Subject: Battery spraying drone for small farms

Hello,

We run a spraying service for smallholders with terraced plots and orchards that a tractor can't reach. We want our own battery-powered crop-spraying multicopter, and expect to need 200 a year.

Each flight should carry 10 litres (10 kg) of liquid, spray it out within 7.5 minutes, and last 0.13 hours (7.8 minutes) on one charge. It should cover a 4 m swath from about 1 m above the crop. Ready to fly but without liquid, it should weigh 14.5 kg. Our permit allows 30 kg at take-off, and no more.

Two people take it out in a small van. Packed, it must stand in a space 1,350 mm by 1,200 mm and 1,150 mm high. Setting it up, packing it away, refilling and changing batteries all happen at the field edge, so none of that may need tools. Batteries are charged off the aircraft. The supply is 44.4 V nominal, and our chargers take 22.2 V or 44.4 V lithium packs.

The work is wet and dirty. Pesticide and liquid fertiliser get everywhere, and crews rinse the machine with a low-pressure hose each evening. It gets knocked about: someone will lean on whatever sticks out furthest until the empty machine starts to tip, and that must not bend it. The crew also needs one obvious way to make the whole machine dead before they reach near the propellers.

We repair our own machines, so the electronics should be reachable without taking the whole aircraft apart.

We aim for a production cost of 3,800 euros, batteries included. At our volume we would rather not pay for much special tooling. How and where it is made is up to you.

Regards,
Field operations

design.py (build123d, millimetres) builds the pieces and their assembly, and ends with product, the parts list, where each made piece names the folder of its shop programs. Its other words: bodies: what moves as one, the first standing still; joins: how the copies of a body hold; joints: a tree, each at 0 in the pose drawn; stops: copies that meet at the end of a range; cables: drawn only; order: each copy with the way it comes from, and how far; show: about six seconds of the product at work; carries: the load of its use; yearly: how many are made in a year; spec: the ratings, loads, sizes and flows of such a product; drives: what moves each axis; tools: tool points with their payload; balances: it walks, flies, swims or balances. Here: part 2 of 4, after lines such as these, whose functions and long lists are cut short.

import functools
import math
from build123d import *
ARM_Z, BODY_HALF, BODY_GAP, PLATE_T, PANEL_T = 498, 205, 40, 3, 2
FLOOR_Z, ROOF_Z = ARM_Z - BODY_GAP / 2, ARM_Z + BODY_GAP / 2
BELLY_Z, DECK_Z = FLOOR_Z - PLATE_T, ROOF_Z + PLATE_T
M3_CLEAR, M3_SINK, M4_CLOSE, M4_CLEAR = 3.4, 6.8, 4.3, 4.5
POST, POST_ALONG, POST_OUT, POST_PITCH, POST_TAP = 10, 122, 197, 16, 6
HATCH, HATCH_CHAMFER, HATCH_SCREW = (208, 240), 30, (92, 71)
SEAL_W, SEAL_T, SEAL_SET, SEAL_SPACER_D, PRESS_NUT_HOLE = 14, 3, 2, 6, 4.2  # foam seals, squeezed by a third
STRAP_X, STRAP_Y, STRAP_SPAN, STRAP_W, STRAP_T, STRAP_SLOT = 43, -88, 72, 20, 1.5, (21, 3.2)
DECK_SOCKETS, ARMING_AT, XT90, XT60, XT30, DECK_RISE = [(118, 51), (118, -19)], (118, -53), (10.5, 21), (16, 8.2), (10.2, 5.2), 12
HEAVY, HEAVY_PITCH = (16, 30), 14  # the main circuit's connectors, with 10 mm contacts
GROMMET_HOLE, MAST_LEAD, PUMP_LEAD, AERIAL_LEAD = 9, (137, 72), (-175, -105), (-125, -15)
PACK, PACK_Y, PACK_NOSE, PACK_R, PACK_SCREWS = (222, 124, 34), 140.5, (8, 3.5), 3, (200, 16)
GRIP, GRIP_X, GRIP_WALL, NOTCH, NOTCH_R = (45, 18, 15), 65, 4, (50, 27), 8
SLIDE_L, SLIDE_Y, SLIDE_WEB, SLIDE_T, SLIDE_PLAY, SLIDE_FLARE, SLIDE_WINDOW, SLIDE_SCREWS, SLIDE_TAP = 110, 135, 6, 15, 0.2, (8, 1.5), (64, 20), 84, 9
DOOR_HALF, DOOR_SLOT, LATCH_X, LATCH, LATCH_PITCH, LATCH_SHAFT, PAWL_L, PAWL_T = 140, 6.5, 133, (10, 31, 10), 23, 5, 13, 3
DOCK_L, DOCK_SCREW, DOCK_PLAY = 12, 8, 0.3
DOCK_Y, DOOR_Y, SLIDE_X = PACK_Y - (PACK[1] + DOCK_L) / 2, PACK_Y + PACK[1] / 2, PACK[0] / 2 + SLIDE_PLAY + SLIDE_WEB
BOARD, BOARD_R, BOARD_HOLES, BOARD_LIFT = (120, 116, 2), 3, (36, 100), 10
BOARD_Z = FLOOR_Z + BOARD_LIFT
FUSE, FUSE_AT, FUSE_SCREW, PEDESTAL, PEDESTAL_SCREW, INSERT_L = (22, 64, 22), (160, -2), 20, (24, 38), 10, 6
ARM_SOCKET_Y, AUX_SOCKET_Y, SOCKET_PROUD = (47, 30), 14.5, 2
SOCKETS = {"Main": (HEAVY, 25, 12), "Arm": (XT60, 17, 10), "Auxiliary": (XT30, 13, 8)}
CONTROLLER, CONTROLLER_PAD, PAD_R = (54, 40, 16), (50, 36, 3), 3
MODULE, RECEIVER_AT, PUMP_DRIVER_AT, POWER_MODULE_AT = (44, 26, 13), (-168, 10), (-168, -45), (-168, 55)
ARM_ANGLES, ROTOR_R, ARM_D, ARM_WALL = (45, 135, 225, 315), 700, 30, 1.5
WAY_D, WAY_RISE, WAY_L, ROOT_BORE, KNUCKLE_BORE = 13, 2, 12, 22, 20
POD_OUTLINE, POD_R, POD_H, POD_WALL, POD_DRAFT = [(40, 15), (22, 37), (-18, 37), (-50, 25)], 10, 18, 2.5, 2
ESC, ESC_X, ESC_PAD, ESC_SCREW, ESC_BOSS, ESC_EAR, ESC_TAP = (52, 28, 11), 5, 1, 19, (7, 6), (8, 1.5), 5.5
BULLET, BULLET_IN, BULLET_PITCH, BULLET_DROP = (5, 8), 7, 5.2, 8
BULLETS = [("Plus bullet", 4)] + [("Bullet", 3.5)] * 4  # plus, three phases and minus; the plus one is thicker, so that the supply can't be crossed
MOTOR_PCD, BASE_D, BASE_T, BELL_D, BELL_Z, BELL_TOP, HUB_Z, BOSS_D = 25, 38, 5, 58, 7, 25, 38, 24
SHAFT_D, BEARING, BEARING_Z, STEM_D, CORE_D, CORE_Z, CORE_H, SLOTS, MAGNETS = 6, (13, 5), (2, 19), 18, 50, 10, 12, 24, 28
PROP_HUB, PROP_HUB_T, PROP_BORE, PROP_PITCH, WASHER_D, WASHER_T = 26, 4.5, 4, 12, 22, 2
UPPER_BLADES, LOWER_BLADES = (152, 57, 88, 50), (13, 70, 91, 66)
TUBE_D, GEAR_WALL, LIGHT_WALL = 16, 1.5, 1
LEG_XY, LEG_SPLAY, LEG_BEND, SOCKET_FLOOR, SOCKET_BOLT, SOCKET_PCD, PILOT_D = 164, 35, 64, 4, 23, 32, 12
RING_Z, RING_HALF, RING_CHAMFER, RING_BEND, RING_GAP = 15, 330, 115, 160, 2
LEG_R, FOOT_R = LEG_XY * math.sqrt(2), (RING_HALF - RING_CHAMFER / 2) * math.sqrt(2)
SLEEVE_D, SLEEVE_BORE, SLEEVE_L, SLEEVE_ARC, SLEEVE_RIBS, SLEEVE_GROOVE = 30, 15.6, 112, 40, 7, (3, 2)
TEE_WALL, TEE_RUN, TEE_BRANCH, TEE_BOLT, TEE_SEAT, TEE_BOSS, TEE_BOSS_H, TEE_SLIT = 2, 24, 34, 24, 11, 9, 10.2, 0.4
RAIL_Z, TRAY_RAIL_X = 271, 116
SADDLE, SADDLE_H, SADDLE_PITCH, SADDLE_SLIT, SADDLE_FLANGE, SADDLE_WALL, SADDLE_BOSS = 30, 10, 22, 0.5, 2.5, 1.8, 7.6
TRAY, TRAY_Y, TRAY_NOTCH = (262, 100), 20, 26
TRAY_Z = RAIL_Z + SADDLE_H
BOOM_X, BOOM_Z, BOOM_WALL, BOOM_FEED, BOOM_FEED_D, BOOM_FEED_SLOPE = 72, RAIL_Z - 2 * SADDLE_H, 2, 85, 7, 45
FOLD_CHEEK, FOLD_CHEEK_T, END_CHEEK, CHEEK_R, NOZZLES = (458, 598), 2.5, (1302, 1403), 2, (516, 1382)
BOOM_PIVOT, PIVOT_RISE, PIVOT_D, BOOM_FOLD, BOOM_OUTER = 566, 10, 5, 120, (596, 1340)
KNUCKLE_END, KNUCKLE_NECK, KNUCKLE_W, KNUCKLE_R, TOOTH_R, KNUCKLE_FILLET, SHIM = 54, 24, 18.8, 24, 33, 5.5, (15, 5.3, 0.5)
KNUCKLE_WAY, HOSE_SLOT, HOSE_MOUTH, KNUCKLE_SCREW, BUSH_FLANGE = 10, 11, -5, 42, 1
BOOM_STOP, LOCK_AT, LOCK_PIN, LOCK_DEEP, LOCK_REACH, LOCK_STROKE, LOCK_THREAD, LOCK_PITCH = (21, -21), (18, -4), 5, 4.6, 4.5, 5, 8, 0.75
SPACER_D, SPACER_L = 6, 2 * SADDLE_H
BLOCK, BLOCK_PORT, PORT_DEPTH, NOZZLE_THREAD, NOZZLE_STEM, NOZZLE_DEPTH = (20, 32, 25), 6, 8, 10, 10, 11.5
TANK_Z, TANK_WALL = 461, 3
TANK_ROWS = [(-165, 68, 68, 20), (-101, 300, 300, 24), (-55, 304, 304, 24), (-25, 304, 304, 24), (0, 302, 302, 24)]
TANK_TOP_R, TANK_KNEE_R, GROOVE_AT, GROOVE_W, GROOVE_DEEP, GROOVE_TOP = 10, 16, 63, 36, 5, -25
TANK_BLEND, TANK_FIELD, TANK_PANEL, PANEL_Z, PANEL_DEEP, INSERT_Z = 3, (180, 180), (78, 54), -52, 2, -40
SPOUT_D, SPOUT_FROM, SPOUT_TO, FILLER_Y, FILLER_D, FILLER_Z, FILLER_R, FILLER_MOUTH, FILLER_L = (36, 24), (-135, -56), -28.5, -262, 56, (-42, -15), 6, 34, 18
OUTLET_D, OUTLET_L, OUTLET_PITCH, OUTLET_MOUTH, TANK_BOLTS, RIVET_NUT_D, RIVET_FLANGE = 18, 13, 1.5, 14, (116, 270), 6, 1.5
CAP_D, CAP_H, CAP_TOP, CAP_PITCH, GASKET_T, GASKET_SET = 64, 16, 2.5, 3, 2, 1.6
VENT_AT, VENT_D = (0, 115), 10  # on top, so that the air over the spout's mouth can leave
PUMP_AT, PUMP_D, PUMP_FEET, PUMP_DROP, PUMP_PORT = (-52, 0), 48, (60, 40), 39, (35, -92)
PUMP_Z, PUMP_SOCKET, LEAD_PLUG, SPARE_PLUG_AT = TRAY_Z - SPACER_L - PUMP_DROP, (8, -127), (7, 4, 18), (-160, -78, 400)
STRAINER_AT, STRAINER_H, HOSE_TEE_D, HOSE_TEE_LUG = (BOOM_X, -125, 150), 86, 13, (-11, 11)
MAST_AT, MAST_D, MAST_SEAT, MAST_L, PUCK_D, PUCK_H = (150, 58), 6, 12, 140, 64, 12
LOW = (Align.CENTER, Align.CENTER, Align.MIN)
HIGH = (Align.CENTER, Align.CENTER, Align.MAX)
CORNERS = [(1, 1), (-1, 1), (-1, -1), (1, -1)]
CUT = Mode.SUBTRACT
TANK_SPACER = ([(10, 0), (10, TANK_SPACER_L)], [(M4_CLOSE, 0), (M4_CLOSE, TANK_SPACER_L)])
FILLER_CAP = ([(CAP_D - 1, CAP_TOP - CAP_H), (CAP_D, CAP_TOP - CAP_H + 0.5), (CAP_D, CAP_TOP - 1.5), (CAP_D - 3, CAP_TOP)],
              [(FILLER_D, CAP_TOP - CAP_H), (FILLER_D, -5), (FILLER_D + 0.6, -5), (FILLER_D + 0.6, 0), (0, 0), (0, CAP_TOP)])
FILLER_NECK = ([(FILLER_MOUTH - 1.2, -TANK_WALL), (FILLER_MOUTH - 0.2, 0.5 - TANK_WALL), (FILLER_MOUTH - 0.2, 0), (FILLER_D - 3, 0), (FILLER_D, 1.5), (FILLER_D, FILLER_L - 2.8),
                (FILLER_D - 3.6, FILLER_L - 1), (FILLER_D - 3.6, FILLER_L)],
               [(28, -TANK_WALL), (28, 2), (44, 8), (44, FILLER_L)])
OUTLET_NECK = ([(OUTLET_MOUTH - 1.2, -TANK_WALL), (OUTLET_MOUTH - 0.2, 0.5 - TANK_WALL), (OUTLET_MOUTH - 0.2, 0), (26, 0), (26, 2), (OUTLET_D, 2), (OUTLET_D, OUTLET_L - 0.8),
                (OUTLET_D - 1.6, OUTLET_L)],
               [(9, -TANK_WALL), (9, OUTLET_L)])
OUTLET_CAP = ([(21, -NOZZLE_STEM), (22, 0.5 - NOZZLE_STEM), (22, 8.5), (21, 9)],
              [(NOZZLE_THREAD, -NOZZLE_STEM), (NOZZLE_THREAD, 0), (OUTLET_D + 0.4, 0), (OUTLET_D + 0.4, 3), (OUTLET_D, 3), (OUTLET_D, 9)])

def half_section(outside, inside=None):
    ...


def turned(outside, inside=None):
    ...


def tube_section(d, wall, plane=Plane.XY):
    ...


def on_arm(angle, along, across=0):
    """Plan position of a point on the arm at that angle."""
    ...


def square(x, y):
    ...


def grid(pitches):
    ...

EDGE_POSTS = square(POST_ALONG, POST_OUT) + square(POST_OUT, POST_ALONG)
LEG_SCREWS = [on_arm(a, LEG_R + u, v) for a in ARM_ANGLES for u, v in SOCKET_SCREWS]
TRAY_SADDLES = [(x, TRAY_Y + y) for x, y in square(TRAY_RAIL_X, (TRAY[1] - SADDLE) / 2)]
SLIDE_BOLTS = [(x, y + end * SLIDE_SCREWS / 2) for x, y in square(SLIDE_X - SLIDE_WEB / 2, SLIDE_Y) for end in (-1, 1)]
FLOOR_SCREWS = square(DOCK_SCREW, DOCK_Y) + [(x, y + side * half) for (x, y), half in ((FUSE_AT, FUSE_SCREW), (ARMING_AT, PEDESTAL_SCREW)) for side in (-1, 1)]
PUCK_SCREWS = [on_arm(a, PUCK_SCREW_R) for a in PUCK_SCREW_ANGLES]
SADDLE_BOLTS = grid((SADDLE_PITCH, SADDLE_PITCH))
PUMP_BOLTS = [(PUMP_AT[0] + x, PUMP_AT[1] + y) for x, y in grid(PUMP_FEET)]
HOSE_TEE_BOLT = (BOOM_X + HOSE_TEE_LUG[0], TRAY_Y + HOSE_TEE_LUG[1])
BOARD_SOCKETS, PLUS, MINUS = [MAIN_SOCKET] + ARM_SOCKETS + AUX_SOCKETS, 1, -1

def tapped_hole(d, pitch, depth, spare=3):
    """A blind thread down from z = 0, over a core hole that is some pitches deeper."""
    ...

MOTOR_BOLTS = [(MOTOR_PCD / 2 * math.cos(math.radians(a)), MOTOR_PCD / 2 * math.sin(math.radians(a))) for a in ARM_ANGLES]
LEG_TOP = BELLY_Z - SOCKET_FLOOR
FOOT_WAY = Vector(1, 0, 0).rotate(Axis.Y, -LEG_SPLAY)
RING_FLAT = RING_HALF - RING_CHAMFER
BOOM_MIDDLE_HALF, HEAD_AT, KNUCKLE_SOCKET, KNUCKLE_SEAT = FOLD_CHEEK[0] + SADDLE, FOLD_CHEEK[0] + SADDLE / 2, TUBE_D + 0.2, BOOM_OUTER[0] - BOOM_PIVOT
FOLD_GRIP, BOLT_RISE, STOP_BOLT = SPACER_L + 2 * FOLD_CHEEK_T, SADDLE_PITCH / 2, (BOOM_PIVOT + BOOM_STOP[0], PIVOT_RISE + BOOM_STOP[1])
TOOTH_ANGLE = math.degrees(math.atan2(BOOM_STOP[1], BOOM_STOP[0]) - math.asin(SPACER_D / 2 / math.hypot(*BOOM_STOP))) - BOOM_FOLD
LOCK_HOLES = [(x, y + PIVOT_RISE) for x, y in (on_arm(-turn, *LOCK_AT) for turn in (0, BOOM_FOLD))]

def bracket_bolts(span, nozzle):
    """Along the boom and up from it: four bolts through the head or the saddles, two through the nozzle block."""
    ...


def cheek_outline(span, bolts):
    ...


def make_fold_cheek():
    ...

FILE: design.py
def make_lock_cheek():
    """The fold's other cheek, tapped M8 x 0.75 for the index plunger"""
    with BuildPart() as cheek:
        add(make_fold_cheek())
        with Locations((BOOM_PIVOT - FOLD_CHEEK[0] + LOCK_HOLES[0][0], LOCK_HOLES[0][1])):
            Cylinder(LOCK_THREAD / 2, FOLD_CHEEK_T, align=LOW, mode=CUT)
    return cheek.part


def make_end_cheek():
    with BuildPart() as cheek:
        extrude(cheek_outline(END_CHEEK, bracket_bolts(END_CHEEK, NOZZLES[1])), PANEL_T)
    return cheek.part


def knuckle_outline():
    """x runs along the boom from the pivot, y is up from the boom's axis."""
    top, belly, neck, step = SADDLE / 2, PIVOT_RISE + BOOM_STOP[1] + SPACER_D / 2, KNUCKLE_NECK / 2, KNUCKLE_SEAT - KNUCKLE_FILLET
    with BuildSketch() as outline:
        with Locations((0, PIVOT_RISE)):
            Circle(TOOTH_R)
            Polygon((0, 0), (-2 * TOOTH_R, TOOTH_R), on_arm(TOOTH_ANGLE, 2 * TOOTH_R), align=None, mode=Mode.INTERSECT)
            Circle(KNUCKLE_R)
        with Locations((0, -neck)):
            Rectangle(2 * KNUCKLE_END, neck + top, align=(Align.CENTER, Align.MIN), mode=Mode.INTERSECT)
        side = [(0, belly), (step, belly), (KNUCKLE_SEAT, -neck), (KNUCKLE_END, -neck), (KNUCKLE_END, neck), (KNUCKLE_SEAT, neck), (step, top), (0, top)]
        Polygon(*side, align=None)
        on_disc = outline.vertices().filter_by(lambda corner: 0.01 - neck < corner.Y < PIVOT_RISE and abs(math.hypot(corner.X, corner.Y - PIVOT_RISE) - KNUCKLE_R) < 0.01)
        fillet(on_disc + outline.vertices().filter_by(lambda corner: step - 0.01 < corner.X < KNUCKLE_SEAT + 0.01), KNUCKLE_FILLET)
    return outline.sketch


def make_boom_knuckle():
    with BuildPart() as knuckle:
        extrude(knuckle_outline(), KNUCKLE_W / 2, both=True)
        with Locations((0, PIVOT_RISE)):
            Cylinder((PIVOT_D + 0.1) / 2, KNUCKLE_W, mode=CUT)
        with Locations(*[(x, y, -KNUCKLE_W / 2) for x, y in LOCK_HOLES]):
            Cylinder((LOCK_PIN + 0.1) / 2, LOCK_DEEP, align=LOW, mode=CUT)
        with Locations((HOSE_MOUTH, 0, 0)):
            Box(TOOTH_R, 2 * SADDLE, HOSE_SLOT, align=(Align.MAX, Align.CENTER, Align.CENTER), mode=CUT)
        Cylinder(KNUCKLE_WAY / 2, 2 * KNUCKLE_END, rotation=(0, 90, 0), mode=CUT)
        with Locations((KNUCKLE_SEAT - BUSH_FLANGE, 0, 0)):
            Cylinder(KNUCKLE_SOCKET / 2, KNUCKLE_END, rotation=(0, 90, 0), align=LOW, mode=CUT)
        with Locations((KNUCKLE_SCREW, 0, 0)):
            Cylinder(1.5, SADDLE, rotation=(-90, 0, 0), align=LOW, mode=CUT)
    return knuckle.part


def make_nozzle_block():
    """Manifold between the cheeks: M6 ports along y, M10 x 1 for the nozzle underneath."""
    floor = -SADDLE / 2
    with BuildPart() as block:
        with Locations((0, 0, floor)):
            Box(*BLOCK, align=LOW)
        Cylinder(BLOCK_PORT / 2, BLOCK[1], rotation=(90, 0, 0), mode=CUT)
        with Locations(Pos(0, 0, floor) * Rot(180, 0, 0)):
            add(tapped_hole(NOZZLE_THREAD, 1, NOZZLE_DEPTH), mode=CUT)
        with Locations(*[(0, side * BOLT_RISE, -BOLT_RISE) for side in (-1, 1)]):
            Cylinder(M3_CLEAR / 2, BLOCK[0], rotation=(0, 90, 0), mode=CUT)
    return block.part


# ---------------------------------------------------------------- tank

TANK_FLOOR, TANK_PARTING = TANK_ROWS[0][0], GROOVE_TOP
# Four inserts carry the tank; two more in the grooves beside the spout take accessories
TANK_INSERTS = [Pos(x, y) for x, y in grid(TANK_BOLTS)] + [Pos(side * GROOVE_AT, GROOVE_DEEP - TANK_ROWS[3][2] / 2, INSERT_Z) * Rot(90, 0, 0) for side in (-1, 1)]


@functools.cache
def tank_body(inset=0):
    """The tank as a solid; with an inset, the room inside it."""
    hopper = math.atan2(TANK_ROWS[1][0] - TANK_FLOOR, (TANK_ROWS[1][1] - TANK_ROWS[0][1]) / 2)
    rises = (1, math.tan(math.pi / 4 - hopper / 2), 0, 0, -1)
    shrinks = (math.tan(hopper / 2), 1, 1, 1, 1)
    with BuildPart() as tank:
        for (z, width, depth, radius), rise, shrink in zip(TANK_ROWS, rises, shrinks):
            with BuildSketch(Plane.XY.offset(z + inset * rise)):
                RectangleRounded(width - 2 * inset * shrink, depth - 2 * inset * shrink, radius - inset * shrink)
        loft(ruled=True)
        fillet(tank.faces().sort_by(Axis.Z)[-1].edges(), TANK_TOP_R - inset)
        knee = TANK_ROWS[1][0] + inset * rises[1]
        fillet(tank.edges().filter_by_position(Axis.Z, knee - 0.1, knee + 0.1), TANK_KNEE_R - inset)
        for turn, size in zip((0, 90, 180, 270), TANK_ROWS[3][1:3] * 2):
            with Locations(*[Rot(0, 0, turn) * Pos(size / 2, side * GROOVE_AT, (GROOVE_TOP + TANK_FLOOR) / 2) * Rot(0, 90, 0) for side in (-1, 1)]):
                add(hollow((GROOVE_TOP - TANK_FLOOR, GROOVE_W), GROOVE_DEEP, inset), mode=CUT)
        add(hollow(TANK_FIELD, GROOVE_DEEP, inset), mode=CUT)
        with Locations(Pos(0, -TANK_ROWS[3][2] / 2, PANEL_Z) * Rot(90, 0, 0)):
            add(hollow(TANK_PANEL, PANEL_DEEP, inset), mode=CUT)
        start, end = Vector(0, *SPOUT_FROM), Vector(0, FILLER_Y, SPOUT_TO)
        with Locations(Plane(start, x_dir=(0, end.Z - start.Z, start.Y - end.Y), z_dir=end - start)):
            Cone(SPOUT_D[0] / 2 - inset, SPOUT_D[1] / 2 - inset, (end - start).length, align=LOW)
        fillet([edge for edge in tank.edges(Select.NEW) if edge.center().Y > FILLER_Y / 1.5], TANK_BLEND + inset)
        add(filler_cup(inset))
    return tank.part


def hollow(size, depth, grow):
    """A stiffening recess with flanks of 45 degrees, under a face at z = 0."""
    with BuildPart() as recess:
        with BuildSketch(Plane.XY.offset(-depth - grow)):
            RectangleRounded(size[0] - 2 * depth + 0.83 * grow, size[1] - 2 * depth + 0.83 * grow, 6)
        extrude(amount=2 * depth + grow, taper=-45)
        fillet(recess.faces().sort_by(Axis.Z)[0].edges(), min(TANK_BLEND, depth) + grow)
    return recess.part


def filler_cup(inset):
    with BuildPart() as cup:
        with Locations((0, FILLER_Y, FILLER_Z[0] + inset)):
            Cylinder(FILLER_D / 2 - inset, FILLER_Z[1] - FILLER_Z[0] - 2 * inset, align=LOW)
        fillet(cup.edges().filter_by(GeomType.CIRCLE), FILLER_R - inset)
    return cup.part


def make_tank():
    with BuildPart() as tank:
        add(tank_body())
        add(tank_body(TANK_WALL), mode=CUT)
        with Locations((0, FILLER_Y, FILLER_Z[1])):
            Cylinder(FILLER_MOUTH / 2, 3 * TANK_WALL, mode=CUT)
        with Locations((0, 0, TANK_FLOOR)):
            Cylinder(OUTLET_MOUTH / 2, 3 * TANK_WALL, mode=CUT)
        with Locations(VENT_AT):
            Cylinder(VENT_D / 2, 3 * TANK_WALL, mode=CUT)
        with Locations(*TANK_INSERTS):
            Cylinder(RIVET_NUT_D / 2, 3 * TANK_WALL, mode=CUT)
    return tank.part


def make_filler_neck():
    with BuildPart() as neck:
        revolve(half_section(*FILLER_NECK), Axis.Z)
    return neck.part


def make_outlet_neck():
    with BuildPart() as neck:
        revolve(half_section(*OUTLET_NECK), Axis.Z)
    return neck.part


def make_tank_spacer():
    with BuildPart() as spacer:
        revolve(half_section(*TANK_SPACER), Axis.Z)
    return spacer.part


def make_filler_cap():
    """M56 x 3; z = 0 is the gasket's seat."""
    with BuildPart() as cap:
        revolve(half_section(*FILLER_CAP), Axis.Z)
    return cap.part


def make_filler_gasket():
    with BuildPart() as gasket:
        extrude(tube_section(FILLER_D, 6), GASKET_T)
    return gasket.part


def make_outlet_cap():
    """M18 x 1.5 on the tank, M10 x 1 for the hose fitting; z = 0 is the gasket's seat."""
    with BuildPart() as cap:
        revolve(half_section(*OUTLET_CAP), Axis.Z)
    return cap.part


def make_outlet_gasket():
    with BuildPart() as gasket:
        extrude(tube_section(OUTLET_D, 4), GASKET_T)
    return gasket.part


# ---------------------------------------------------------------- bought parts

def hex_socket(across, z):
    with BuildSketch(Plane.XY.offset(z)) as socket:
        RegularPolygon(across / 2, 6, major_radius=False)
    return socket.sketch


def cap_screw(d, length):
    """ISO 4762"""
    head, key = {3: (5.5, 2.5), 4: (7, 3)}[d]
    with BuildPart() as screw:
        revolve(half_section([(0.8 * d, -length), (d, 0.1 * d - length), (d, 0), (head, 0), (head, 0.9 * d), (0.9 * head, d)]), Axis.Z)
        extrude(hex_socket(key, d), -0.55 * d, mode=CUT)
    return screw.part


def button_screw(d, length):
    """ISO 7380"""
    head, key = 1.9 * d, {3: 2, 4: 2.5}[d]
    with BuildPart() as screw:
        revolve(half_section([(0.8 * d, -length), (d, 0.1 * d - length), (d, 0), (head, 0), (head, 0.08 * d), (0.8 * head, 0.35 * d), (0.47 * head, 0.55 * d)]), Axis.Z)
        extrude(hex_socket(key, 0.55 * d), -0.35 * d, mode=CUT)
    return screw.part


def countersunk_screw(d, length):
    """ISO 10642"""
    with BuildPart() as screw:
        revolve(half_section([(0.8 * d, -length), (d, 0.1 * d - length), (d, -0.62 * d), (2.24 * d, 0)]), Axis.Z)
        extrude(hex_socket(2, 0), -0.4 * d, mode=CUT)
    return screw.part


def make_pivot_screw():
    """ISO 7379: a ground shoulder through both cheeks, and M4 for the nut."""
    with BuildPart() as screw:
        revolve(half_section([(3.2, -FOLD_GRIP - 8), (4, -FOLD_GRIP - 7.6), (4, -FOLD_GRIP), (PIVOT_D - 0.02, -FOLD_GRIP), (PIVOT_D - 0.02, 0), (9, 0), (9, 3.6), (8.2, 4)]), Axis.Z)
        extrude(hex_socket(2.5, 4), -2.5, mode=CUT)
    return screw.part


def set_screw(d, length):
    """ISO 4026"""
    with BuildPart() as screw:
        revolve(half_section([(0.8 * d, -length), (d, 0.1 * d - length), (d, 0)]), Axis.Z)
        extrude(hex_socket(d / 2, 0), -2.3, mode=CUT)
    return screw.part


def lock_nut(d):
    """ISO 10511"""
    across = {3: 5.5, 4: 7}[d]
    with BuildPart() as nut:
        extrude(hex_socket(across, 0), 0.8 * d)
        Cylinder(0.47 * across, d + 1, align=LOW)
        Cylinder(d / 2, d + 1, align=LOW, mode=CUT)
    return nut.part


def dowel(d, length):
    """ISO 2338, or hardened ISO 8734"""
    return turned([(0.8 * d, 0), (d, 0.1 * d), (d, length - 0.1 * d), (0.8 * d, length)])


def o_ring(bore, cord):
    with BuildPart() as part:
        Torus((bore + cord) / 2, cord / 2)
    return part.part


def ring(outside, bore, height):
    return turned([(outside, 0), (outside, height)], [(bore, 0), (bore, height)])


def case(size, radius=2):
    """A potted or cased module that stands on z = 0."""
    with BuildPart() as module:
        with BuildSketch():
            RectangleRounded(*size[:2], radius)
        extrude(amount=size[2])
        chamfer(module.faces().sort_by(Axis.Z)[-1].edges(), min(radius / 2, 1))
    return module.part


def make_motor_base():
    """Four M3 on a 25 circle, and the tube that holds both bearings."""
    top = BEARING_Z[1] + BEARING[1]
    with BuildPart() as base:
        revolve(half_section([(BASE_D, 0), (BASE_D, BASE_T), (STEM_D, BASE_T), (STEM_D, top)],
                             [(BEARING[0], 0), (BEARING[0], BEARING_Z[0] + BEARING[1]), (11, BEARING_Z[0] + BEARING[1]), (11, BEARING_Z[1]), (BEARING[0], BEARING_Z[1]),
                              (BEARING[0], top)]), Axis.Z)
        with Locations(*MOTOR_BOLTS):
            Cylinder(1.5, BASE_T, align=LOW, mode=CUT)
    return base.part


def make_motor_core():
    with BuildPart() as core:
        with BuildSketch(Plane.XY.offset(CORE_Z)):
            Circle(15)
            with PolarLocations(CORE_D / 2 - 6, SLOTS):
                Rectangle(11, 2)
            with PolarLocations(CORE_D / 2 - 0.7, SLOTS):
                Rectangle(1.2, 5)
            Circle(STEM_D / 2, mode=CUT)
        extrude(amount=CORE_H)
    return core.part


def make_motor_winding():
    """A coil on each tooth, joined by the end turns."""
    with BuildPart() as winding:
        with BuildSketch(Plane.XY.offset(CORE_Z - 2)):
            with PolarLocations(19.5, SLOTS):
                Rectangle(8, 3.8)
        extrude(amount=CORE_H + 4.5)
        with BuildSketch(Plane.XY.offset(CORE_Z)):
            with PolarLocations(19.5, SLOTS):
                Rectangle(9, 2)
        extrude(amount=CORE_H, mode=CUT)
        extrude(tube_section(33, 2.5, Plane.XY.offset(CORE_Z - 2)), 1.5)
    return winding.part


def make_motor_bell():
    """Bell with its windows, shaft, retaining clip and propeller seat: a 4 mm spigot and two M3 at 12."""
    with BuildPart() as bell:
        with BuildSketch(Plane.XZ):
            Polygon((0, 0.5), (4, 0.5), (4, BEARING_Z[0]), (SHAFT_D / 2, BEARING_Z[0]), (SHAFT_D / 2, BELL_TOP - 1), (4, BELL_TOP - 1), (4, BELL_TOP + 3), (10, BELL_TOP + 3),
                    (12, BELL_TOP + 8), (BELL_D / 2 - 4, BELL_TOP + 1),
                    (BELL_D / 2 - 1.5, BELL_TOP - 2), (BELL_D / 2 - 1.5, BELL_Z), (BELL_D / 2, BELL_Z), (BELL_D / 2, BELL_TOP - 1), (BELL_D / 2 - 3, BELL_TOP + 2.5),
                    (BOSS_D / 2, HUB_Z - 2), (BOSS_D / 2, HUB_Z), (PROP_BORE / 2 - 0.03, HUB_Z), (PROP_BORE / 2 - 0.03, HUB_Z + 3.5), (PROP_BORE / 2 - 0.5, HUB_Z + 4),
                    (0, HUB_Z + 4), align=None)
        revolve(axis=Axis.Z)
        with BuildSketch(Plane.XY.offset(BELL_TOP - 2)):
            with PolarLocations(0, 6):
                SlotArc(CenterArc((0, 0), 21, -11, 22), 10)
        extrude(amount=HUB_Z - BELL_TOP, mode=CUT)
        with Locations(*[(0, side * PROP_PITCH / 2, HUB_Z) for side in (-1, 1)]):
            Cylinder(1.5, 8, align=HIGH, mode=CUT)
    return bell.part


def make_motor_magnets():
    """The magnets on their carrier ring."""
    with BuildPart() as magnets:
        with BuildSketch(Plane.XY.offset(CORE_Z)):
            Circle(BELL_D / 2 - 1.5)
            Circle(CORE_D / 2 + 0.5, mode=CUT)
            with PolarLocations(CORE_D / 2 + 1, MAGNETS):
                Rectangle(2, 1, mode=CUT)
        extrude(amount=CORE_H)
    return magnets.part


def make_grommet(hole=GROMMET_HOLE, bore=7, wall=PLATE_T):
    return turned([(hole + 3, -wall - 1.2), (hole + 3, -wall), (hole, -wall), (hole, 0), (hole + 3, 0), (hole + 2, 1.2)], [(bore, -wall - 1.2), (bore, 1.2)])


def make_loom_bush():
    """Lines the leads' way on each side of an arm's fold, and rounds its mouths; z = 0 is the flange's seat"""
    outside, bore, end = WAY_D + 0.08, WAY_D - 2, WAY_L - 0.1
    with BuildPart() as bush:
        revolve(half_section([(WAY_D + 2.5, -1), (WAY_D + 2.5, 0), (outside, 0), (outside, end - 0.6), (outside - 0.4, end)], [(bore, -1), (bore, end)]), Axis.Z)
        fillet(bush.edges().filter_by(GeomType.CIRCLE).sort_by(SortBy.RADIUS)[:2], 0.7)
    return bush.part


def bullet_y(k):
    return (len(BULLETS) // 2 - k) * BULLET_PITCH


def make_speed_controller():
    """Its heat plate lies at z = 0; two ears take the screws, and five bullet sockets open toward -x"""
    with BuildPart() as controller:
        add(case(ESC))
        with BuildSketch(Plane.XY.offset(ESC_BOSS[1])):
            SlotCenterToCenter(2 * ESC_SCREW, ESC_EAR[0], rotation=90)
            with GridLocations(0, 2 * ESC_SCREW, 1, 2):
                Circle(M3_CLEAR / 2, mode=CUT)
        extrude(amount=ESC_EAR[1])
        for k, (_, d) in enumerate(BULLETS):
            with Locations((-ESC[0] / 2, -bullet_y(k), BULLET_DROP)):
                Cylinder((d - 0.02) / 2, BULLET_IN + 1, rotation=(0, 90, 0), align=LOW, mode=CUT)
    return controller.part


def bullet(d):
    """A sprung plug in its sleeve, slim enough for grommet and hinge; z = 0 is the socket's mouth."""
    return turned([(d - 1, -BULLET_IN), (d, 1 - BULLET_IN), (d, 0), (BULLET[0], 0), (BULLET[0], BULLET[1])])


def sleeve_groove():
    """The gap between two ribs, about z."""
    wide, deep = SLEEVE_GROOVE
    return turned([(SLEEVE_D + 2, -wide / 2), (SLEEVE_D + 2, wide / 2)], [(SLEEVE_D - 2 * deep, -wide / 2), (SLEEVE_D - 2 * deep, wide / 2)])


def make_foam_sleeve():
    with BuildPart() as sleeve:
        extrude(tube_section(SLEEVE_D, (SLEEVE_D - SLEEVE_BORE) / 2), SLEEVE_L / 2, both=True)
        fillet(sleeve.edges().filter_by(GeomType.CIRCLE).sort_by(SortBy.RADIUS)[-2:], 3)
        with Locations(*[(0, 0, SLEEVE_L * (k / SLEEVE_RIBS - 0.5)) for k in range(1, SLEEVE_RIBS)]):
            add(sleeve_groove(), mode=CUT)
    return sleeve.part


def make_corner_sleeve():
    """The same sleeve, as it lies on a bend of the ring."""
    with BuildPart() as sleeve:
        revolve(tube_section(SLEEVE_D, (SLEEVE_D - SLEEVE_BORE) / 2, Plane.XZ.shift_origin((RING_BEND, 0, 0))), Axis.Z, SLEEVE_ARC)
        fillet([edge for edge in sleeve.edges().filter_by(GeomType.CIRCLE) if abs(edge.radius - SLEEVE_D / 2) < 0.01], 3)
        with Locations(*[Rot(0, 0, SLEEVE_ARC * k / SLEEVE_RIBS) * Pos(RING_BEND, 0) * Rot(90, 0, 0) for k in range(1, SLEEVE_RIBS)]):
            add(sleeve_groove(), mode=CUT)
    return sleeve.part


def make_strap():
    """A hook-and-loop strap through two slots of the hatch, lying slack; z = 0 is the hatch's underside."""
    half, under = STRAP_SPAN / 2, -STRAP_T / 2
    lying = PANEL_T + STRAP_T / 2
    slack = [(half, under), (half, 7), (half + 4, 14), (half - 6, 21), (20, 17), (13, lying), (3, lying), (-6, 20), (-18, 24), (-half - 4, 17), (-half, 7), (-half, under)]
    with BuildPart() as strap:
        with BuildSketch(Plane.XZ) as loop:
            with BuildLine():
                FilletPolyline(*slack, radius=3)
                offset(amount=STRAP_T / 2, side=Side.BOTH)
            make_face()
            with Locations((0, under)):
                Rectangle(STRAP_SPAN, STRAP_T)
        extrude(loop.sketch, STRAP_W / 2, both=True)
    return strap.part


def keyed(size, inset=0):
    """Outline of a two-pole connector: two corners are cut, so that it goes in one way only."""
    long = size[0] > size[1]
    with BuildSketch() as outline:
        Rectangle(size[0] - 2 * inset, size[1] - 2 * inset)
        chamfer(outline.vertices().group_by(Axis.X if long else Axis.Y)[-1], min(size) / 4)
        fillet(outline.vertices().group_by(Axis.X if long else Axis.Y)[0], 2 - inset)
    return outline.sketch


def board_socket(kind):
    size, length, _ = SOCKETS[kind]
    return socket(size, length, 0, False)


def board_plug(kind):
    size, _, length = SOCKETS[kind]
    return plug(size, length)


def socket(size, below, above, shoulder=True):
    """A keyed socket that opens toward +z."""
    with BuildPart() as part:
        with BuildSketch(Plane.XY.offset(-below)):
            RectangleRounded(*size, 2)
        extrude(amount=below + above)
        if shoulder:
            with BuildSketch():
                RectangleRounded(size[0] + 5, size[1] + 5, 3)
            extrude(amount=1.5)
        extrude(Plane.XY.offset(above) * keyed(size, 1), -6, mode=CUT)
    return part.part


def plug(size, length):
    """A keyed plug; z = 0 is the socket's mouth."""
    with BuildPart() as part:
        with BuildSketch():
            RectangleRounded(*size, 2)
        extrude(amount=length)
        extrude(keyed(size, 0.98), -5.5)
    return part.part


def make_lead_plug():
    """A two-pin JST RCY; its leads enter at z = 0."""
    with BuildPart() as part:
        Box(*LEAD_PLUG, align=LOW)
        chamfer(part.faces().sort_by(Axis.Z)[-1].edges(), 0.5)
    return part.part


def make_pack():
    """Its nose, with the socket, points to -y; two grips open downward behind its face"""
    (width, length, height), (taper, drop) = PACK, PACK_NOSE
    with BuildPart() as pack:
        for y, size in ((-length / 2, (width - 2 * taper, height - 2 * drop)), (taper - length / 2, (width, height)), (length / 2, (width, height))):
            with BuildSketch(Plane.XZ.offset(-y)):
                RectangleRounded(*size, PACK_R)
        loft(ruled=True)
        extrude(Plane((0, -length / 2, 0), x_dir=(0, 0, 1), z_dir=(0, -1, 0)) * keyed(HEAVY, 1), -DOCK_L, mode=CUT)
        with BuildSketch(Plane.XY.offset(-height / 2)):
            with Locations(*[(side * GRIP_X, length / 2 - GRIP_WALL - GRIP[1] / 2) for side in (-1, 1)]):
                RectangleRounded(*GRIP[:2], 5)
        extrude(amount=GRIP[2], mode=CUT)
        with Locations(*[(x, length / 2, z) for x, z in grid(PACK_SCREWS)]):
            Cylinder(1.5, INSERT_L, rotation=(90, 0, 0), align=LOW, mode=CUT)
    return pack.part


def make_pack_dock():
    """A plug on a foot, which the pack slides onto; its tapered nose points to +y and its contacts float"""
    with BuildPart() as dock:
        Box(HEAVY[1], DOCK_L, (BODY_GAP + HEAVY[0]) / 2, align=LOW)
        extrude(Plane((0, DOCK_L / 2, BODY_GAP / 2), x_dir=(0, 0, 1), z_dir=(0, -1, 0)) * keyed(HEAVY, 1 + DOCK_PLAY), 1 - DOCK_L)
        chamfer(dock.faces().sort_by(Axis.Y)[-1].edges(), 0.6)
        with GridLocations(2 * DOCK_SCREW, 0, 2, 1):
            Cylinder(1.5, INSERT_L, align=LOW, mode=CUT)
    return dock.part


def make_latch_housing():
    """Behind the door, whose inner face lies at z = 0"""
    with BuildPart() as housing:
        with BuildSketch():
            RectangleRounded(*LATCH[:2], 2)
            Circle((LATCH_SHAFT + 0.1) / 2, mode=CUT)
        extrude(amount=-LATCH[2])
        with GridLocations(0, LATCH_PITCH, 1, 2):
            Cylinder(1.5, INSERT_L, align=HIGH, mode=CUT)
    return housing.part


def make_latch_key():
    """Wing, shaft and the pawl that turns behind the post, toward -x"""
    behind, knob = POST_OUT - POST / 2 - DOOR_Y, PANEL_T + 0.1
    with BuildPart() as key:
        revolve(half_section([(8, behind - PAWL_T), (8, -LATCH[2] - 0.1), (LATCH_SHAFT, -LATCH[2] - 0.1), (LATCH_SHAFT, knob), (13, knob), (12, knob + 2)]), Axis.Z)
        with BuildSketch(Plane.XY.offset(knob + 2)):
            SlotOverall(16, 3, rotation=90)
        extrude(amount=7)
        with Locations((0, 0, behind)):
            Box(PAWL_L, LATCH_SHAFT, PAWL_T, align=(Align.MAX, Align.CENTER, Align.MAX))
    return key.part


def make_arming_socket():
    """It stands on the bottom plate and reaches through the deck, which so lifts off; its leads enter the pedestal's sides"""
    with BuildPart() as part:
        with BuildSketch():
            RectangleRounded(*PEDESTAL, PAD_R)
        extrude(amount=BODY_GAP - SEAL_SET)
        with Locations((0, 0, DECK_Z - FLOOR_Z)):
            add(socket(HEAVY, PLATE_T + SEAL_SET, DECK_RISE, False))
        with GridLocations(0, 2 * PEDESTAL_SCREW, 1, 2):
            Cylinder(1.5, INSERT_L, align=LOW, mode=CUT)
    return part.part


def make_press_nut():
    """Its knurled shank broaches into the laminate, from z = 0 down"""
    return turned([(PRESS_NUT_HOLE + 0.08, -1.5), (PRESS_NUT_HOLE + 0.08, 0), (5.6, 0), (5.6, 1.5)], [(3, -1.5), (3, 1.5)])


def make_main_fuse():
    with BuildPart() as holder:
        add(case(FUSE, 3))
        with GridLocations(0, 2 * FUSE_SCREW, 1, 2):
            Cylinder(1.5, INSERT_L, align=LOW, mode=CUT)
    return holder.part


def make_standoff():
    with BuildPart() as standoff:
        extrude(hex_socket(5.5, 0), BOARD_LIFT)
        Cylinder(1.5, BOARD_LIFT, align=LOW, mode=CUT)
    return standoff.part


def make_gnss_receiver():
    with BuildPart() as puck:
        revolve(half_section([(PUCK_D - 6, 0), (PUCK_D, 2), (PUCK_D, 6), (PUCK_D - 10, PUCK_H - 1), (PUCK_D - 24, PUCK_H)]), Axis.Z)
        with Locations(*PUCK_SCREWS):
            Cylinder(1.5, INSERT_L, align=LOW, mode=CUT)
    return puck.part


def make_pump():
    """Diaphragm pump: motor can, crank case, valve head, pressure switch, two push-in ports and four rubber feet. Its axis is y."""
    with BuildPart() as pump:
        with BuildSketch(Plane.XZ.offset(-30)):
            Circle(PUMP_D / 2)
        extrude(amount=85)
        fillet(pump.faces().sort_by(Axis.Y)[-1].edges(), 5)
        for start, length, size, radius in ((55, 25, 50, 10), (80, 25, 46, 5), (105, 22, 34, 4)):
            with BuildSketch(Plane.XZ.offset(start)):
                RectangleRounded(size, size, radius)
            extrude(amount=length)
        with BuildSketch(Plane.XZ.offset(105)):
            with GridLocations(39, 39, 2, 2):
                Circle(2.5)
        extrude(amount=2)
        with Locations((0, PUMP_PORT[1], 0)):
            Cylinder(6.5, 2 * PUMP_PORT[0] - 14, rotation=(0, 90, 0))
            Cylinder(5.5, 2 * PUMP_PORT[0], rotation=(0, 90, 0))
            Cylinder(2.5, 2 * PUMP_PORT[0], rotation=(0, 90, 0), mode=CUT)
        with Locations((0, 0, PUMP_DROP - 3)):
            Box(PUMP_FEET[0], PUMP_FEET[1] + 8, 3, align=HIGH)
            Box(24, PUMP_FEET[1] + 8, 15, align=HIGH)
        with Locations(*[(x, y, PUMP_DROP) for x, y in grid(PUMP_FEET)]):
            Cylinder(6, 8, align=HIGH)
            Cylinder(M3_CLEAR / 2, 8, align=HIGH, mode=CUT)
        with Locations((PUMP_SOCKET[0], PUMP_SOCKET[1] + 3, 0)):
            Box(LEAD_PLUG[0] - 0.04, 6, LEAD_PLUG[1] - 0.04, mode=CUT)
        revolve(half_section([(6.1, -31), (6.1, -20), (34, -20), (34, 44), (6.1, 44), (6.1, 58), (30, 58), (30, 76)]).rotate(Axis.X, 90), Axis.Y, mode=CUT)
    return pump.part


def make_pump_rotor():
    """Armature, shaft and the eccentric that works the diaphragm"""
    with BuildPart() as rotor:
        revolve(half_section([(6, -26.9), (6, -19), (14, -19), (14, -8), (32, -5), (32, 38), (10, 43.9), (6, 43.9), (6, 62)]).rotate(Axis.X, 90), Axis.Y)
        with Locations((0, -66, 1.5)):
            Cylinder(11, 8, rotation=(90, 0, 0))
    return rotor.part


def make_strainer():
    """In-line strainer with a push-in coupling below and an elbow on top."""
    with BuildPart() as strainer:
        revolve(half_section([(17, 0), (19, 2), (19, 18), (13, 24), (13, 36), (16, 38), (16, 46), (11, 46), (11, 58), (16, 58), (16, STRAINER_H + 2), (10, STRAINER_H + 6)]), Axis.Z)
        with Locations((0, 0, STRAINER_H)):
            Cylinder(7, 20, rotation=(-90, 0, 0), align=LOW)
            Cylinder(3, 20, rotation=(-90, 0, 0), align=LOW, mode=CUT)
        Cylinder(3.5, STRAINER_H + 3.5, align=LOW, mode=CUT)
    return strainer.part


def make_cable_tie():
    """Drawn tight round the boom and the strainer's elbow under it."""
    with BuildPart() as tie:
        for grow, mode in ((1, Mode.ADD), (0, CUT)):
            with BuildSketch(Plane.XZ):
                with BuildLine():
                    slope = math.degrees(math.asin(1 / 15))
                    above = CenterArc((0, 0), TUBE_D / 2 + grow, -slope, 180 + 2 * slope)
                    below = CenterArc((0, -15), 7 + grow, 180 + slope, 180 - 2 * slope)
                    Line(above @ 1, below @ 0)
                    Line(below @ 1, above @ 0)
                make_face()
            extrude(amount=2, both=True, mode=mode)
        with Locations((TUBE_D / 2 + 2, 0, -2)):
            Box(3.5, 5, 5)
    return tie.part


def make_outlet_fitting():
    with BuildPart() as fitting:
        revolve(half_section([(14, -30), (17, -28), (17, -7), (13, -7), (13, 0), (NOZZLE_THREAD, 0), (NOZZLE_THREAD, NOZZLE_STEM - 0.5)], [(7, -30), (7, NOZZLE_STEM - 0.5)]), Axis.Z)
        extrude(hex_socket(16, 0), -7)
        Cylinder(3.5, 7, align=HIGH, mode=CUT)
    return fitting.part


def make_hose_tee():
    with BuildPart() as tee:
        Cylinder(HOSE_TEE_D / 2, 40, rotation=(90, 0, 0))
        Cylinder(HOSE_TEE_D / 2 - 0.3, 24, rotation=(0, -90, 0), align=LOW)
        with BuildSketch():
            with Locations(HOSE_TEE_LUG):
                RectangleRounded(13, 13, 3)
                Circle(M3_CLEAR / 2, mode=CUT)
        extrude(amount=HOSE_TEE_D / 2, both=True)
        Cylinder(2, 40, rotation=(90, 0, 0), mode=CUT)
        Cylinder(2.5, 24, rotation=(0, -90, 0), align=LOW, mode=CUT)
    return tee.part


BARB_L = 12


def barb(bore):
    """For a polyurethane hose of that bore."""
    with BuildPart() as part:
        revolve(half_section([(BLOCK_PORT, -PORT_DEPTH), (BLOCK_PORT, 0), (bore + 0.2, 3), (bore + 0.2, 7), (1.25 * bore, 7), (bore, BARB_L)]), Axis.Z)
        extrude(hex_socket(8, 0), 3)
        Cylinder(0.35 * bore, 4 * BARB_L, mode=CUT)
    return part.part


def make_port_plug():
    with BuildPart() as part:
        Cylinder(BLOCK_PORT / 2, PORT_DEPTH, align=HIGH)
        extrude(hex_socket(8, 0), 3)
    return part.part


def make_nozzle_body():
    """Stem with a winged locknut and, toward -y, the anti-drip valve."""
    with BuildPart() as body:
        revolve(half_section([(16, -68), (16, -60), (18, -60), (18, -56), (13, -54), (13, -7), (19, -7), (19, -3), (15, -3), (15, 0), (NOZZLE_THREAD, 0), (NOZZLE_THREAD, NOZZLE_STEM)]), Axis.Z)
        with BuildSketch(Plane.XY.offset(-7)):
            SlotOverall(30, 6)
        extrude(amount=3)
        with Locations(Pos(0, 0, -36) * Rot(90, 0, 0)):
            add(turned([(10, -10), (15, -7), (15, 10), (22, 12), (22, 16), (28, 17), (28, 28), (22, 31)]))
        Cylinder(2.5, 140, mode=CUT)
    return body.part


def make_nozzle_cap():
    """Bayonet cap with two wings and its flat-fan tip."""
    with BuildPart() as cap:
        revolve(half_section([(5, -87), (9, -83), (20, -82), (23, -76), (26, -74), (26, -62), (23, -60)]), Axis.Z)
        with BuildSketch(Plane.XY.offset(-81)):
            SlotOverall(34, 5)
        extrude(amount=17)
        with Locations((0, 0, -60)):
            Cylinder(8, 8, align=HIGH, mode=CUT)
            Cylinder(0.6, 30, align=HIGH, mode=CUT)
    return cap.part


def make_breather():
    """Its stem is squeezed in the tank's wall, and a barb spreads under it"""
    stem = VENT_D + 0.6
    return turned([(VENT_D - 1, -7), (VENT_D + 2, -TANK_WALL - 0.5), (VENT_D + 2, -TANK_WALL), (stem, -TANK_WALL), (stem, 0), (16, 0), (16, 2), (11, 3), (11, 8)], [(5, -7), (5, 8)])

def make_hose_bush():
    """Its flange is shut in under the tube's end"""
    length = KNUCKLE_SEAT - HOSE_MOUTH
    return turned([(KNUCKLE_WAY - 0.1, -length), (KNUCKLE_WAY - 0.1, -BUSH_FLANGE), (15.5, -BUSH_FLANGE), (15.5, 0)], [(9, -length), (8, 1 - length), (8, 0)])


def make_plunger_body():
    """z = 0 is the cheek's outer face"""
    with BuildPart() as body:
        revolve(half_section([(LOCK_THREAD, -FOLD_CHEEK_T), (LOCK_THREAD, 12)]), Axis.Z)
        extrude(hex_socket(10, 0), 3.5)
        Cylinder((LOCK_PIN + 0.06) / 2, 30, mode=CUT)
    return body.part


def make_plunger_pin():
    """Pin and knob; the spring that drives it home is inside the body"""
    tip = -FOLD_CHEEK_T - LOCK_REACH
    return turned([(LOCK_PIN - 1, tip), (LOCK_PIN, tip + 0.5), (LOCK_PIN, 12), (10, 12), (11, 16), (16, 18), (16, 21), (13, 22)])


def make_rivet_nut():
    """Closed at its end, and drawn as set."""
    return turned([(RIVET_NUT_D, -16), (RIVET_NUT_D, -TANK_WALL - 1.5), (8.5, -TANK_WALL - 1), (8.5, -TANK_WALL), (RIVET_NUT_D, -TANK_WALL), (RIVET_NUT_D, 0), (10, 0), (10, RIVET_FLANGE)],
                  [(0, -16), (0, -14), (4, -14), (4, RIVET_FLANGE)])


# ---------------------------------------------------------------- places, bodies and order of assembly

# Screws in tapped metal take threadlocker; every bolt has a nylon-insert nut.
# Glue is epoxy on the tubes and under the sockets, and adhesive tape under pads, seals and modules. The speed controllers lie in heat-conducting paste.
# The board is coated once its sockets are soldered in, and neutral-cure silicone closes every 44.4 V joint that stays together in the field.
PLACES, BODIES, JOINS = {}, {"frame": []}, []
FLIP, OVER = Rot(180, 0, 0), Rot(0, 180, 0)
ALONG = Location(Plane((0, 0, 0), x_dir=(0, 1, 0), z_dir=(1, 0, 0)))  # z along the arm, y up
ARMS = [Pos(0, 0, ARM_Z) * Rot(0, 0, a) for a in ARM_ANGLES]
BOOMS = {"back boom": Pos(BOOM_X, 0, BOOM_Z), "front boom": Pos(BOOM_X, 0, BOOM_Z) * Rot(0, 0, 180)}  # y runs outward
UP, DOWN = (0, 0, 1), (0, 0, -1)
SUNK = (M3_SINK - 2.24 * 3) / 2  # a countersunk head lies so far under its face


def point(at, *local):
    return [round(v, 3) for v in (at * Pos(*local)).position]


def heading(at, way):
    return tuple(round(v, 5) + 0.0 for v in (at * Pos(*way)).position - at.position)


def put(piece, places, body="frame", way=UP, travel=50, **how):
    """Sets copies of a piece on a body, and gives the steps that fit them; way is in the piece's own axes."""
    steps = {}
    for at in places:
        PLACES.setdefault(piece, []).append(at)
        BODIES.setdefault(body, []).append(last(piece))
        steps.setdefault(heading(at, way), []).append(last(piece))
    return [{"put": copies, **(how or {"from": way, "travel": travel})} for way, copies in steps.items()]


def last(piece, back=0):
    return f"{piece}-{len(PLACES[piece]) - back}"


def join(piece, other, how):
    JOINS.append([last(piece), other if other[-1].isdigit() else last(other), how])


def together(steps):
    """The parts of one bought unit go in as one."""
    return [{**steps[0], "put": [copy for step in steps for copy in step["put"]]}]


def group(name, steps, way, travel):
    return [{"group": name, "steps": steps}, {"put": ["@" + name], "from": way, "travel": travel}]


def nuts(places, grip, body="frame"):
    return put("Nut M3", [at * Pos(0, 0, -grip) * FLIP for at in places], body, travel=10)


def bolts(screw, places, grip, body="frame"):
    """Bolts with their heads at the places, and locknuts a grip further on."""
    return put(screw, places, body) + nuts(places, grip, body)


def bonded_saddles(at, tube, body="frame"):
    """A boom tube is bonded in its saddles, for nylon creeps and would let it turn."""
    steps = []
    for half in (at, at * FLIP):
        steps += put("Saddle", [half], body, travel=12)
        join("Saddle", tube, "glue")
    return steps


def ring_half(at):
    steps = put("Ring half", [at])
    centre = RING_FLAT - RING_BEND * math.tan(math.pi / 8)
    for side in (Location(), FLIP):
        for x, y, start in ((RING_HALF - RING_BEND, centre, 45 - SLEEVE_ARC), (centre, RING_HALF - RING_BEND, 45)):
            steps += put("Corner sleeve", [at * side * Pos(x, y) * Rot(0, 0, start)], along=last("Ring half"))
            join("Corner sleeve", "Ring half", "press")
    return steps


def landing_gear():
    level = Pos(0, 0, RING_Z)
    steps = ring_half(level)
    for y in (-RING_HALF, RING_HALF):
        steps += put("Ring joiner", [level * Pos(0, y) * Rot(0, -90, 0)], travel=30) + put("Foam sleeve", [level * Pos(0, y) * Rot(0, -90, 0)], travel=SLEEVE_L)
        JOINS.extend([[last("Ring joiner"), "Ring half-1", "glue"], [last("Ring joiner"), "Ring half-2", "glue"], [last("Foam sleeve"), "Ring half-1", "press"]])
    steps += group("ring", ring_half(level * Rot(0, 0, 180)), (-1, 0, 0), 70)
    for k, a in enumerate(ARM_ANGLES):
        foot = Rot(0, 0, a) * Location(Plane((FOOT_R, 0, RING_Z), x_dir=(0, 1, 0), z_dir=FOOT_WAY))
        steps += put("Tee half", [foot * OVER], travel=12)
        steps += put(("Left leg", "Right leg")[k % 2], [Rot(0, 0, a) * Pos(LEG_R, 0, LEG_TOP)], way=tuple(FOOT_WAY), travel=20)
        steps += put("Tee half", [foot], travel=12)
        steps += bolts("Screw M3x25", [foot * Pos(0, y, TEE_BOSS_H) for y in (0, TEE_BOLT)], 2 * TEE_BOSS_H)
    for sy in (1, -1):
        ends = [Location(Plane((sx * LEG_XY, sy * LEG_XY, RAIL_Z), x_dir=(0, 0, -sx * sy), z_dir=(0, sy, 0))) for sx in (1, -1)]
        steps += tube_in_tees("Cross rail", Pos(0, sy * LEG_XY, RAIL_Z), (0, sy, 0), ends)
    for sx in (1, -1):
        ends = [Pos(sx * TRAY_RAIL_X, sy * LEG_XY, RAIL_Z) * Rot(0, 0, 90 + 90 * sy) for sy in (1, -1)]
        steps += tube_in_tees("Tray rail", Pos(sx * TRAY_RAIL_X, 0, RAIL_Z) * Rot(0, 0, 90), UP, ends)
    return steps


def tube_in_tees(tube, at, way, ends):
    steps = put("Tee half", [end * OVER for end in ends], travel=12) + put(tube, [at], way=way, travel=20) + put("Tee half", ends, travel=12)
    return steps + bolts("Screw M3x25", [end * Pos(0, y, TEE_BOSS_H) for end in ends for y in (0, TEE_BOLT)], 2 * TEE_BOSS_H)


PUMP = Pos(*PUMP_AT, PUMP_Z)
HOSE_TEE = Pos(BOOM_X, TRAY_Y, TRAY_Z - HOSE_TEE_D / 2)


def tray():
    top = TRAY_Z + PANEL_T
    saddles = [Pos(x, y, RAIL_Z) * Rot(0, 0, 90) for x, y in TRAY_SADDLES]
    heads = [Pos(x + u, y + v, top) for x, y in TRAY_SADDLES for u, v in SADDLE_BOLTS]
    steps = put("Saddle", saddles, travel=12)
    parts = put("Tray", [Pos(0, 0, TRAY_Z)]) + put("Spacer", [Pos(x, y, TRAY_Z) * FLIP for x, y in PUMP_BOLTS])
    parts += together(put("Pump", [PUMP], way=DOWN) + put("Pump rotor", [PUMP], "pump rotor"))
    parts += bolts("Screw M3x35", [Pos(x, y, top) for x, y in PUMP_BOLTS], PANEL_T + SPACER_L + 8)
    parts += put("Lead plug", [PUMP * Pos(PUMP_SOCKET[0], PUMP_SOCKET[1] + 6 - LEAD_PLUG[2]) * Rot(-90, 0, 0)], way=DOWN, travel=10)
    join("Lead plug", "Pump", "press")
    parts += put("Hose tee", [HOSE_TEE], way=DOWN) + bolts("Screw M3x20", [Pos(*HOSE_TEE_BOLT, top)], PANEL_T + HOSE_TEE_D)
    steps += group("tray", parts, UP, 100) + put("Screw M3x30", heads)
    return steps + put("Saddle", [at * FLIP for at in saddles], travel=20) + nuts(heads, PANEL_T + 2 * SADDLE_H)


def nozzle(boom, along, inner, outer, body):
    block = boom * Pos(0, along)
    parts = put("Nozzle block", [block], body) + put(inner, [block * Pos(0, -BLOCK[1] / 2) * Rot(90, 0, 0)], body, travel=15)
    parts += put(outer, [block * Pos(0, BLOCK[1] / 2) * Rot(-90, 0, 0)], body, travel=15)
    parts += together(put("Nozzle body", [block * Pos(0, 0, -SADDLE / 2)], body, DOWN) + put("Nozzle cap", [block * Pos(0, 0, -SADDLE / 2)], body))
    return group(last("Nozzle block").lower(), parts, heading(boom * ALONG, UP), 40)


def fold_bracket(boom):
    """The head on the middle tube, two cheeks, the inner nozzle and the stop."""
    across = boom * ALONG  # x along the boom, y up, z across
    steps = put("Boom head", [across * Pos(HEAD_AT, 0)], way=(1, 0, 0)) + put("Set screw M3x8", [across * Pos(HEAD_AT, TUBE_D / 2 + 6) * Rot(-90, 0, 0)], travel=10)
    join("Boom head", "Middle boom", "glue")
    steps += put("Lock cheek", [across * Pos(FOLD_CHEEK[0], 0, -FOLD_GRIP / 2)], way=DOWN) + nozzle(boom, NOZZLES[0], "Barb", "Small barb", "frame")
    steps += put("Spacer", [across * Pos(*STOP_BOLT, -SPACER_L / 2)]) + put("Fold cheek", [across * Pos(FOLD_CHEEK[0], 0, SPACER_L / 2)])
    return steps + bolts("Screw M3x30", [across * Pos(s, z, FOLD_GRIP / 2) for s, z in bracket_bolts(FOLD_CHEEK, NOZZLES[0]) + [STOP_BOLT]], FOLD_GRIP)


def end_bracket(boom, body):
    """Saddles on the outer tube, two cheeks and the outer nozzle."""
    across = boom * ALONG
    steps = bonded_saddles(across * Pos(END_CHEEK[0] + SADDLE / 2, 0), "Outer boom", body)
    steps += put("End cheek", [across * Pos(END_CHEEK[0], 0, -SADDLE_H - PANEL_T)], body, DOWN) + nozzle(boom, NOZZLES[1], "Small barb", "Port plug", body)
    steps += put("End cheek", [across * Pos(END_CHEEK[0], 0, SADDLE_H)], body)
    return steps + bolts("Screw M3x30 bright", [across * Pos(s, z, SADDLE_H + PANEL_T) for s, z in bracket_bolts(END_CHEEK, NOZZLES[1])], 2 * (SADDLE_H + PANEL_T), body)


def boom():
    saddles = [Pos(BOOM_X, y, RAIL_Z) for y in (LEG_XY, -LEG_XY)]
    heads = [at * Pos(u, v, SADDLE_H) for at in saddles for u, v in SADDLE_BOLTS]
    steps = put("Saddle", saddles, travel=12) + put("Screw M3x45 cap", heads) + put("Saddle", [at * FLIP for at in saddles], travel=30)
    parts = put("Middle boom", [Pos(BOOM_X, 0, BOOM_Z) * Rot(0, 0, 90)])
    for y in (LEG_XY, -LEG_XY):
        parts += bonded_saddles(Pos(BOOM_X, y, BOOM_Z) * Rot(0, 0, 90), "Middle boom")
    steps += group("middle boom", parts, DOWN, 30) + nuts(heads, 4 * SADDLE_H)
    for body, side in BOOMS.items():
        steps += fold_bracket(side)
        knuckle = side * ALONG * Pos(BOOM_PIVOT, 0)
        pivot = knuckle * Pos(0, PIVOT_RISE)
        parts = put("Boom knuckle", [knuckle], body) + put("Hose bush", [knuckle * Pos(KNUCKLE_SEAT, 0) * Rot(0, 90, 0)], body, travel=70)
        parts += put("Outer boom", [knuckle * Pos(KNUCKLE_SEAT, 0)], body, (1, 0, 0))
        join("Outer boom", "Boom knuckle", "glue")
        parts += put("Set screw M3x5", [knuckle * Pos(KNUCKLE_SCREW, KNUCKLE_NECK / 2 - 0.5) * Rot(-90, 0, 0)], body, travel=10) + end_bracket(side, body)
        steps += group(body, parts, UP, 50)
        steps += put("Friction washer", [pivot * turn * Pos(0, 0, SPACER_L / 2 - SHIM[2]) for turn in (Location(), OVER)], way=(0, 1, 0), travel=20)
        under = pivot * Pos(0, 0, -FOLD_GRIP / 2) * FLIP
        steps += put("Pivot screw", [pivot * Pos(0, 0, FOLD_GRIP / 2)]) + put("Washer M4", [under], travel=10) + put("Nut M4", [under * Pos(0, 0, 0.8)], travel=10)
        lock = knuckle * Pos(*LOCK_HOLES[0], -FOLD_GRIP / 2) * FLIP
        steps += together(put("Plunger body", [lock], travel=15) + put("Plunger pin", [lock], body + " lock"))
    steps += put("Strainer", [Pos(*STRAINER_AT)], way=DOWN) + put("Cable tie", [Pos(BOOM_X, STRAINER_AT[1] + 14, BOOM_Z)], in_place="tied")
    join("Cable tie", "Middle boom", "tie")
    join("Cable tie", "Strainer", "tie")
    return steps


TANK = Pos(0, 0, TANK_Z)
CAP = TANK * Pos(0, FILLER_Y, FILLER_Z[1] + FILLER_L + GASKET_SET)
OUTLET = TANK * Pos(0, 0, TANK_FLOOR - OUTLET_L - GASKET_SET)


def tank():
    steps = put("Tank", [TANK])
    for neck, at in (("Filler neck", Pos(0, FILLER_Y, FILLER_Z[1])), ("Outlet neck", Pos(0, 0, TANK_FLOOR) * FLIP)):
        steps += put(neck, [TANK * at], travel=10)
        join(neck, "Tank", "weld")
    for at in TANK_INSERTS:
        steps += put("Rivet nut", [TANK * at], travel=20)
        join("Rivet nut", "Tank", "crimp")
    steps += put("Outlet gasket", [OUTLET], way=DOWN) + put("Outlet cap", [OUTLET], way=DOWN) + put("Outlet fitting", [OUTLET * Pos(0, 0, OUTLET_CAP[0][0][1])], way=DOWN)
    parts = put("Filler cap", [CAP], "filler cap") + put("Filler gasket", [CAP * Pos(0, 0, -GASKET_T)], "filler cap", DOWN, 20)
    steps += group("cap", parts, UP, 30) + put("Breather", [TANK * Pos(*VENT_AT)], travel=10)
    join("Breather", "Tank", "press")
    return steps + put("Tank spacer", [TANK * Pos(x, y, RIVET_FLANGE) for x, y in grid(TANK_BOLTS)])


BOARD_TOP = BOARD_Z + BOARD[2]
CONTROLLER_Z = BOARD_TOP + CONTROLLER_PAD[2]


def mouth(kind, side, y):
    """Of a socket that lies on the board at its +x or -x edge; z points outward."""
    size = SOCKETS[kind][0]
    turn = Location() if size[0] > size[1] else Rot(0, 0, 90)
    return Pos(side * (BOARD[0] / 2 + SOCKET_PROUD), y, BOARD_TOP + min(size) / 2) * Rot(0, 0, 90 - 90 * side) * ALONG * turn


def underbody():
    steps = put("Bottom plate", [Pos(0, 0, BELLY_Z)]) + put("Leg socket", [Rot(0, 0, a) * Pos(LEG_R, 0, BELLY_Z) for a in ARM_ANGLES], way=DOWN)
    steps += put("Screw M3x8", [Pos(x, y, FLOOR_Z) for x, y in LEG_SCREWS])
    posts = EDGE_POSTS + square(*HATCH_SCREW)
    steps += put("Post", [Pos(x, y, ARM_Z) * Rot(0, 0, 90 * (abs(x) == POST_OUT)) for x, y in posts]) + put("Standoff", [Pos(x, y, FLOOR_Z) for x, y in grid(BOARD_HOLES)])
    steps += put("Pack dock", [Rot(0, 0, turn) * Pos(0, DOCK_Y, FLOOR_Z) for turn in (0, 180)]) + put("Main fuse", [Pos(*FUSE_AT, FLOOR_Z)])
    steps += put("Arming socket", [Pos(*ARMING_AT, FLOOR_Z)]) + put("Arming seal", [Pos(*ARMING_AT, ROOF_Z - SEAL_SET)], travel=20)
    join("Arming seal", "Arming socket", "glue")
    steps += put("Screw M3x8", [Pos(x, y, BELLY_Z) * FLIP for x, y in posts + grid(BOARD_HOLES) + FLOOR_SCREWS], travel=12)
    steps += put("Pack slide", [Pos(sx * SLIDE_X, sy * SLIDE_Y, ARM_Z) * Rot(0, 0, 90 + 90 * sx) * ALONG for sx, sy in CORNERS], way=(0, 1, 0))
    steps += put("Screw M3x10", [Pos(x, y, BELLY_Z) * FLIP for x, y in SLIDE_BOLTS], travel=12) + put("Grommet", [Pos(*PUMP_LEAD, FLOOR_Z)], travel=10)
    return steps + group("tank", tank(), DOWN, 40) + put("Tank screw", [Pos(x, y, FLOOR_Z) for x, y in grid(TANK_BOLTS)])


def electronics():
    parts, plugs = put("Distribution board", [Pos(0, 0, BOARD_Z)]), []
    for kind, side, y in BOARD_SOCKETS:
        parts += [{**step, "from": UP} for step in put(kind + " socket", [mouth(kind, side, y)])]
        plugs += put(kind + " plug", [mouth(kind, side, y)], travel=8)
        join(kind + " socket", "Distribution board", "solder")
        join(kind + " plug", kind + " socket", "press")
    steps = group("board", parts, UP, 50) + put("Screw M3x6", [Pos(x, y, BOARD_TOP) for x, y in grid(BOARD_HOLES)])
    steps += put("Controller pad", [Pos(0, 0, BOARD_TOP)]) + put("Flight controller", [Pos(0, 0, CONTROLLER_Z)])
    join("Controller pad", "Distribution board", "glue")
    join("Flight controller", "Controller pad", "glue")
    for module, at in (("Radio receiver", RECEIVER_AT), ("Pump driver", PUMP_DRIVER_AT), ("Power module", POWER_MODULE_AT)):
        steps += put(module, [Pos(*at, FLOOR_Z)])
        join(module, "Bottom plate", "glue")
    return steps + plugs


def motor_seat(k, level):
    """The mount's upper or lower half, with z toward its motor."""
    return ARMS[k] * Pos(ROTOR_R, 0) * (Location() if level == "upper" else FLIP)


def rotor_place(k, level):
    blades = (UPPER_BLADES if level == "upper" else LOWER_BLADES)[k] - ARM_ANGLES[k]
    return motor_seat(k, level) * Pos(0, 0, POD_H) * Rot(0, 0, blades if level == "upper" else -blades)
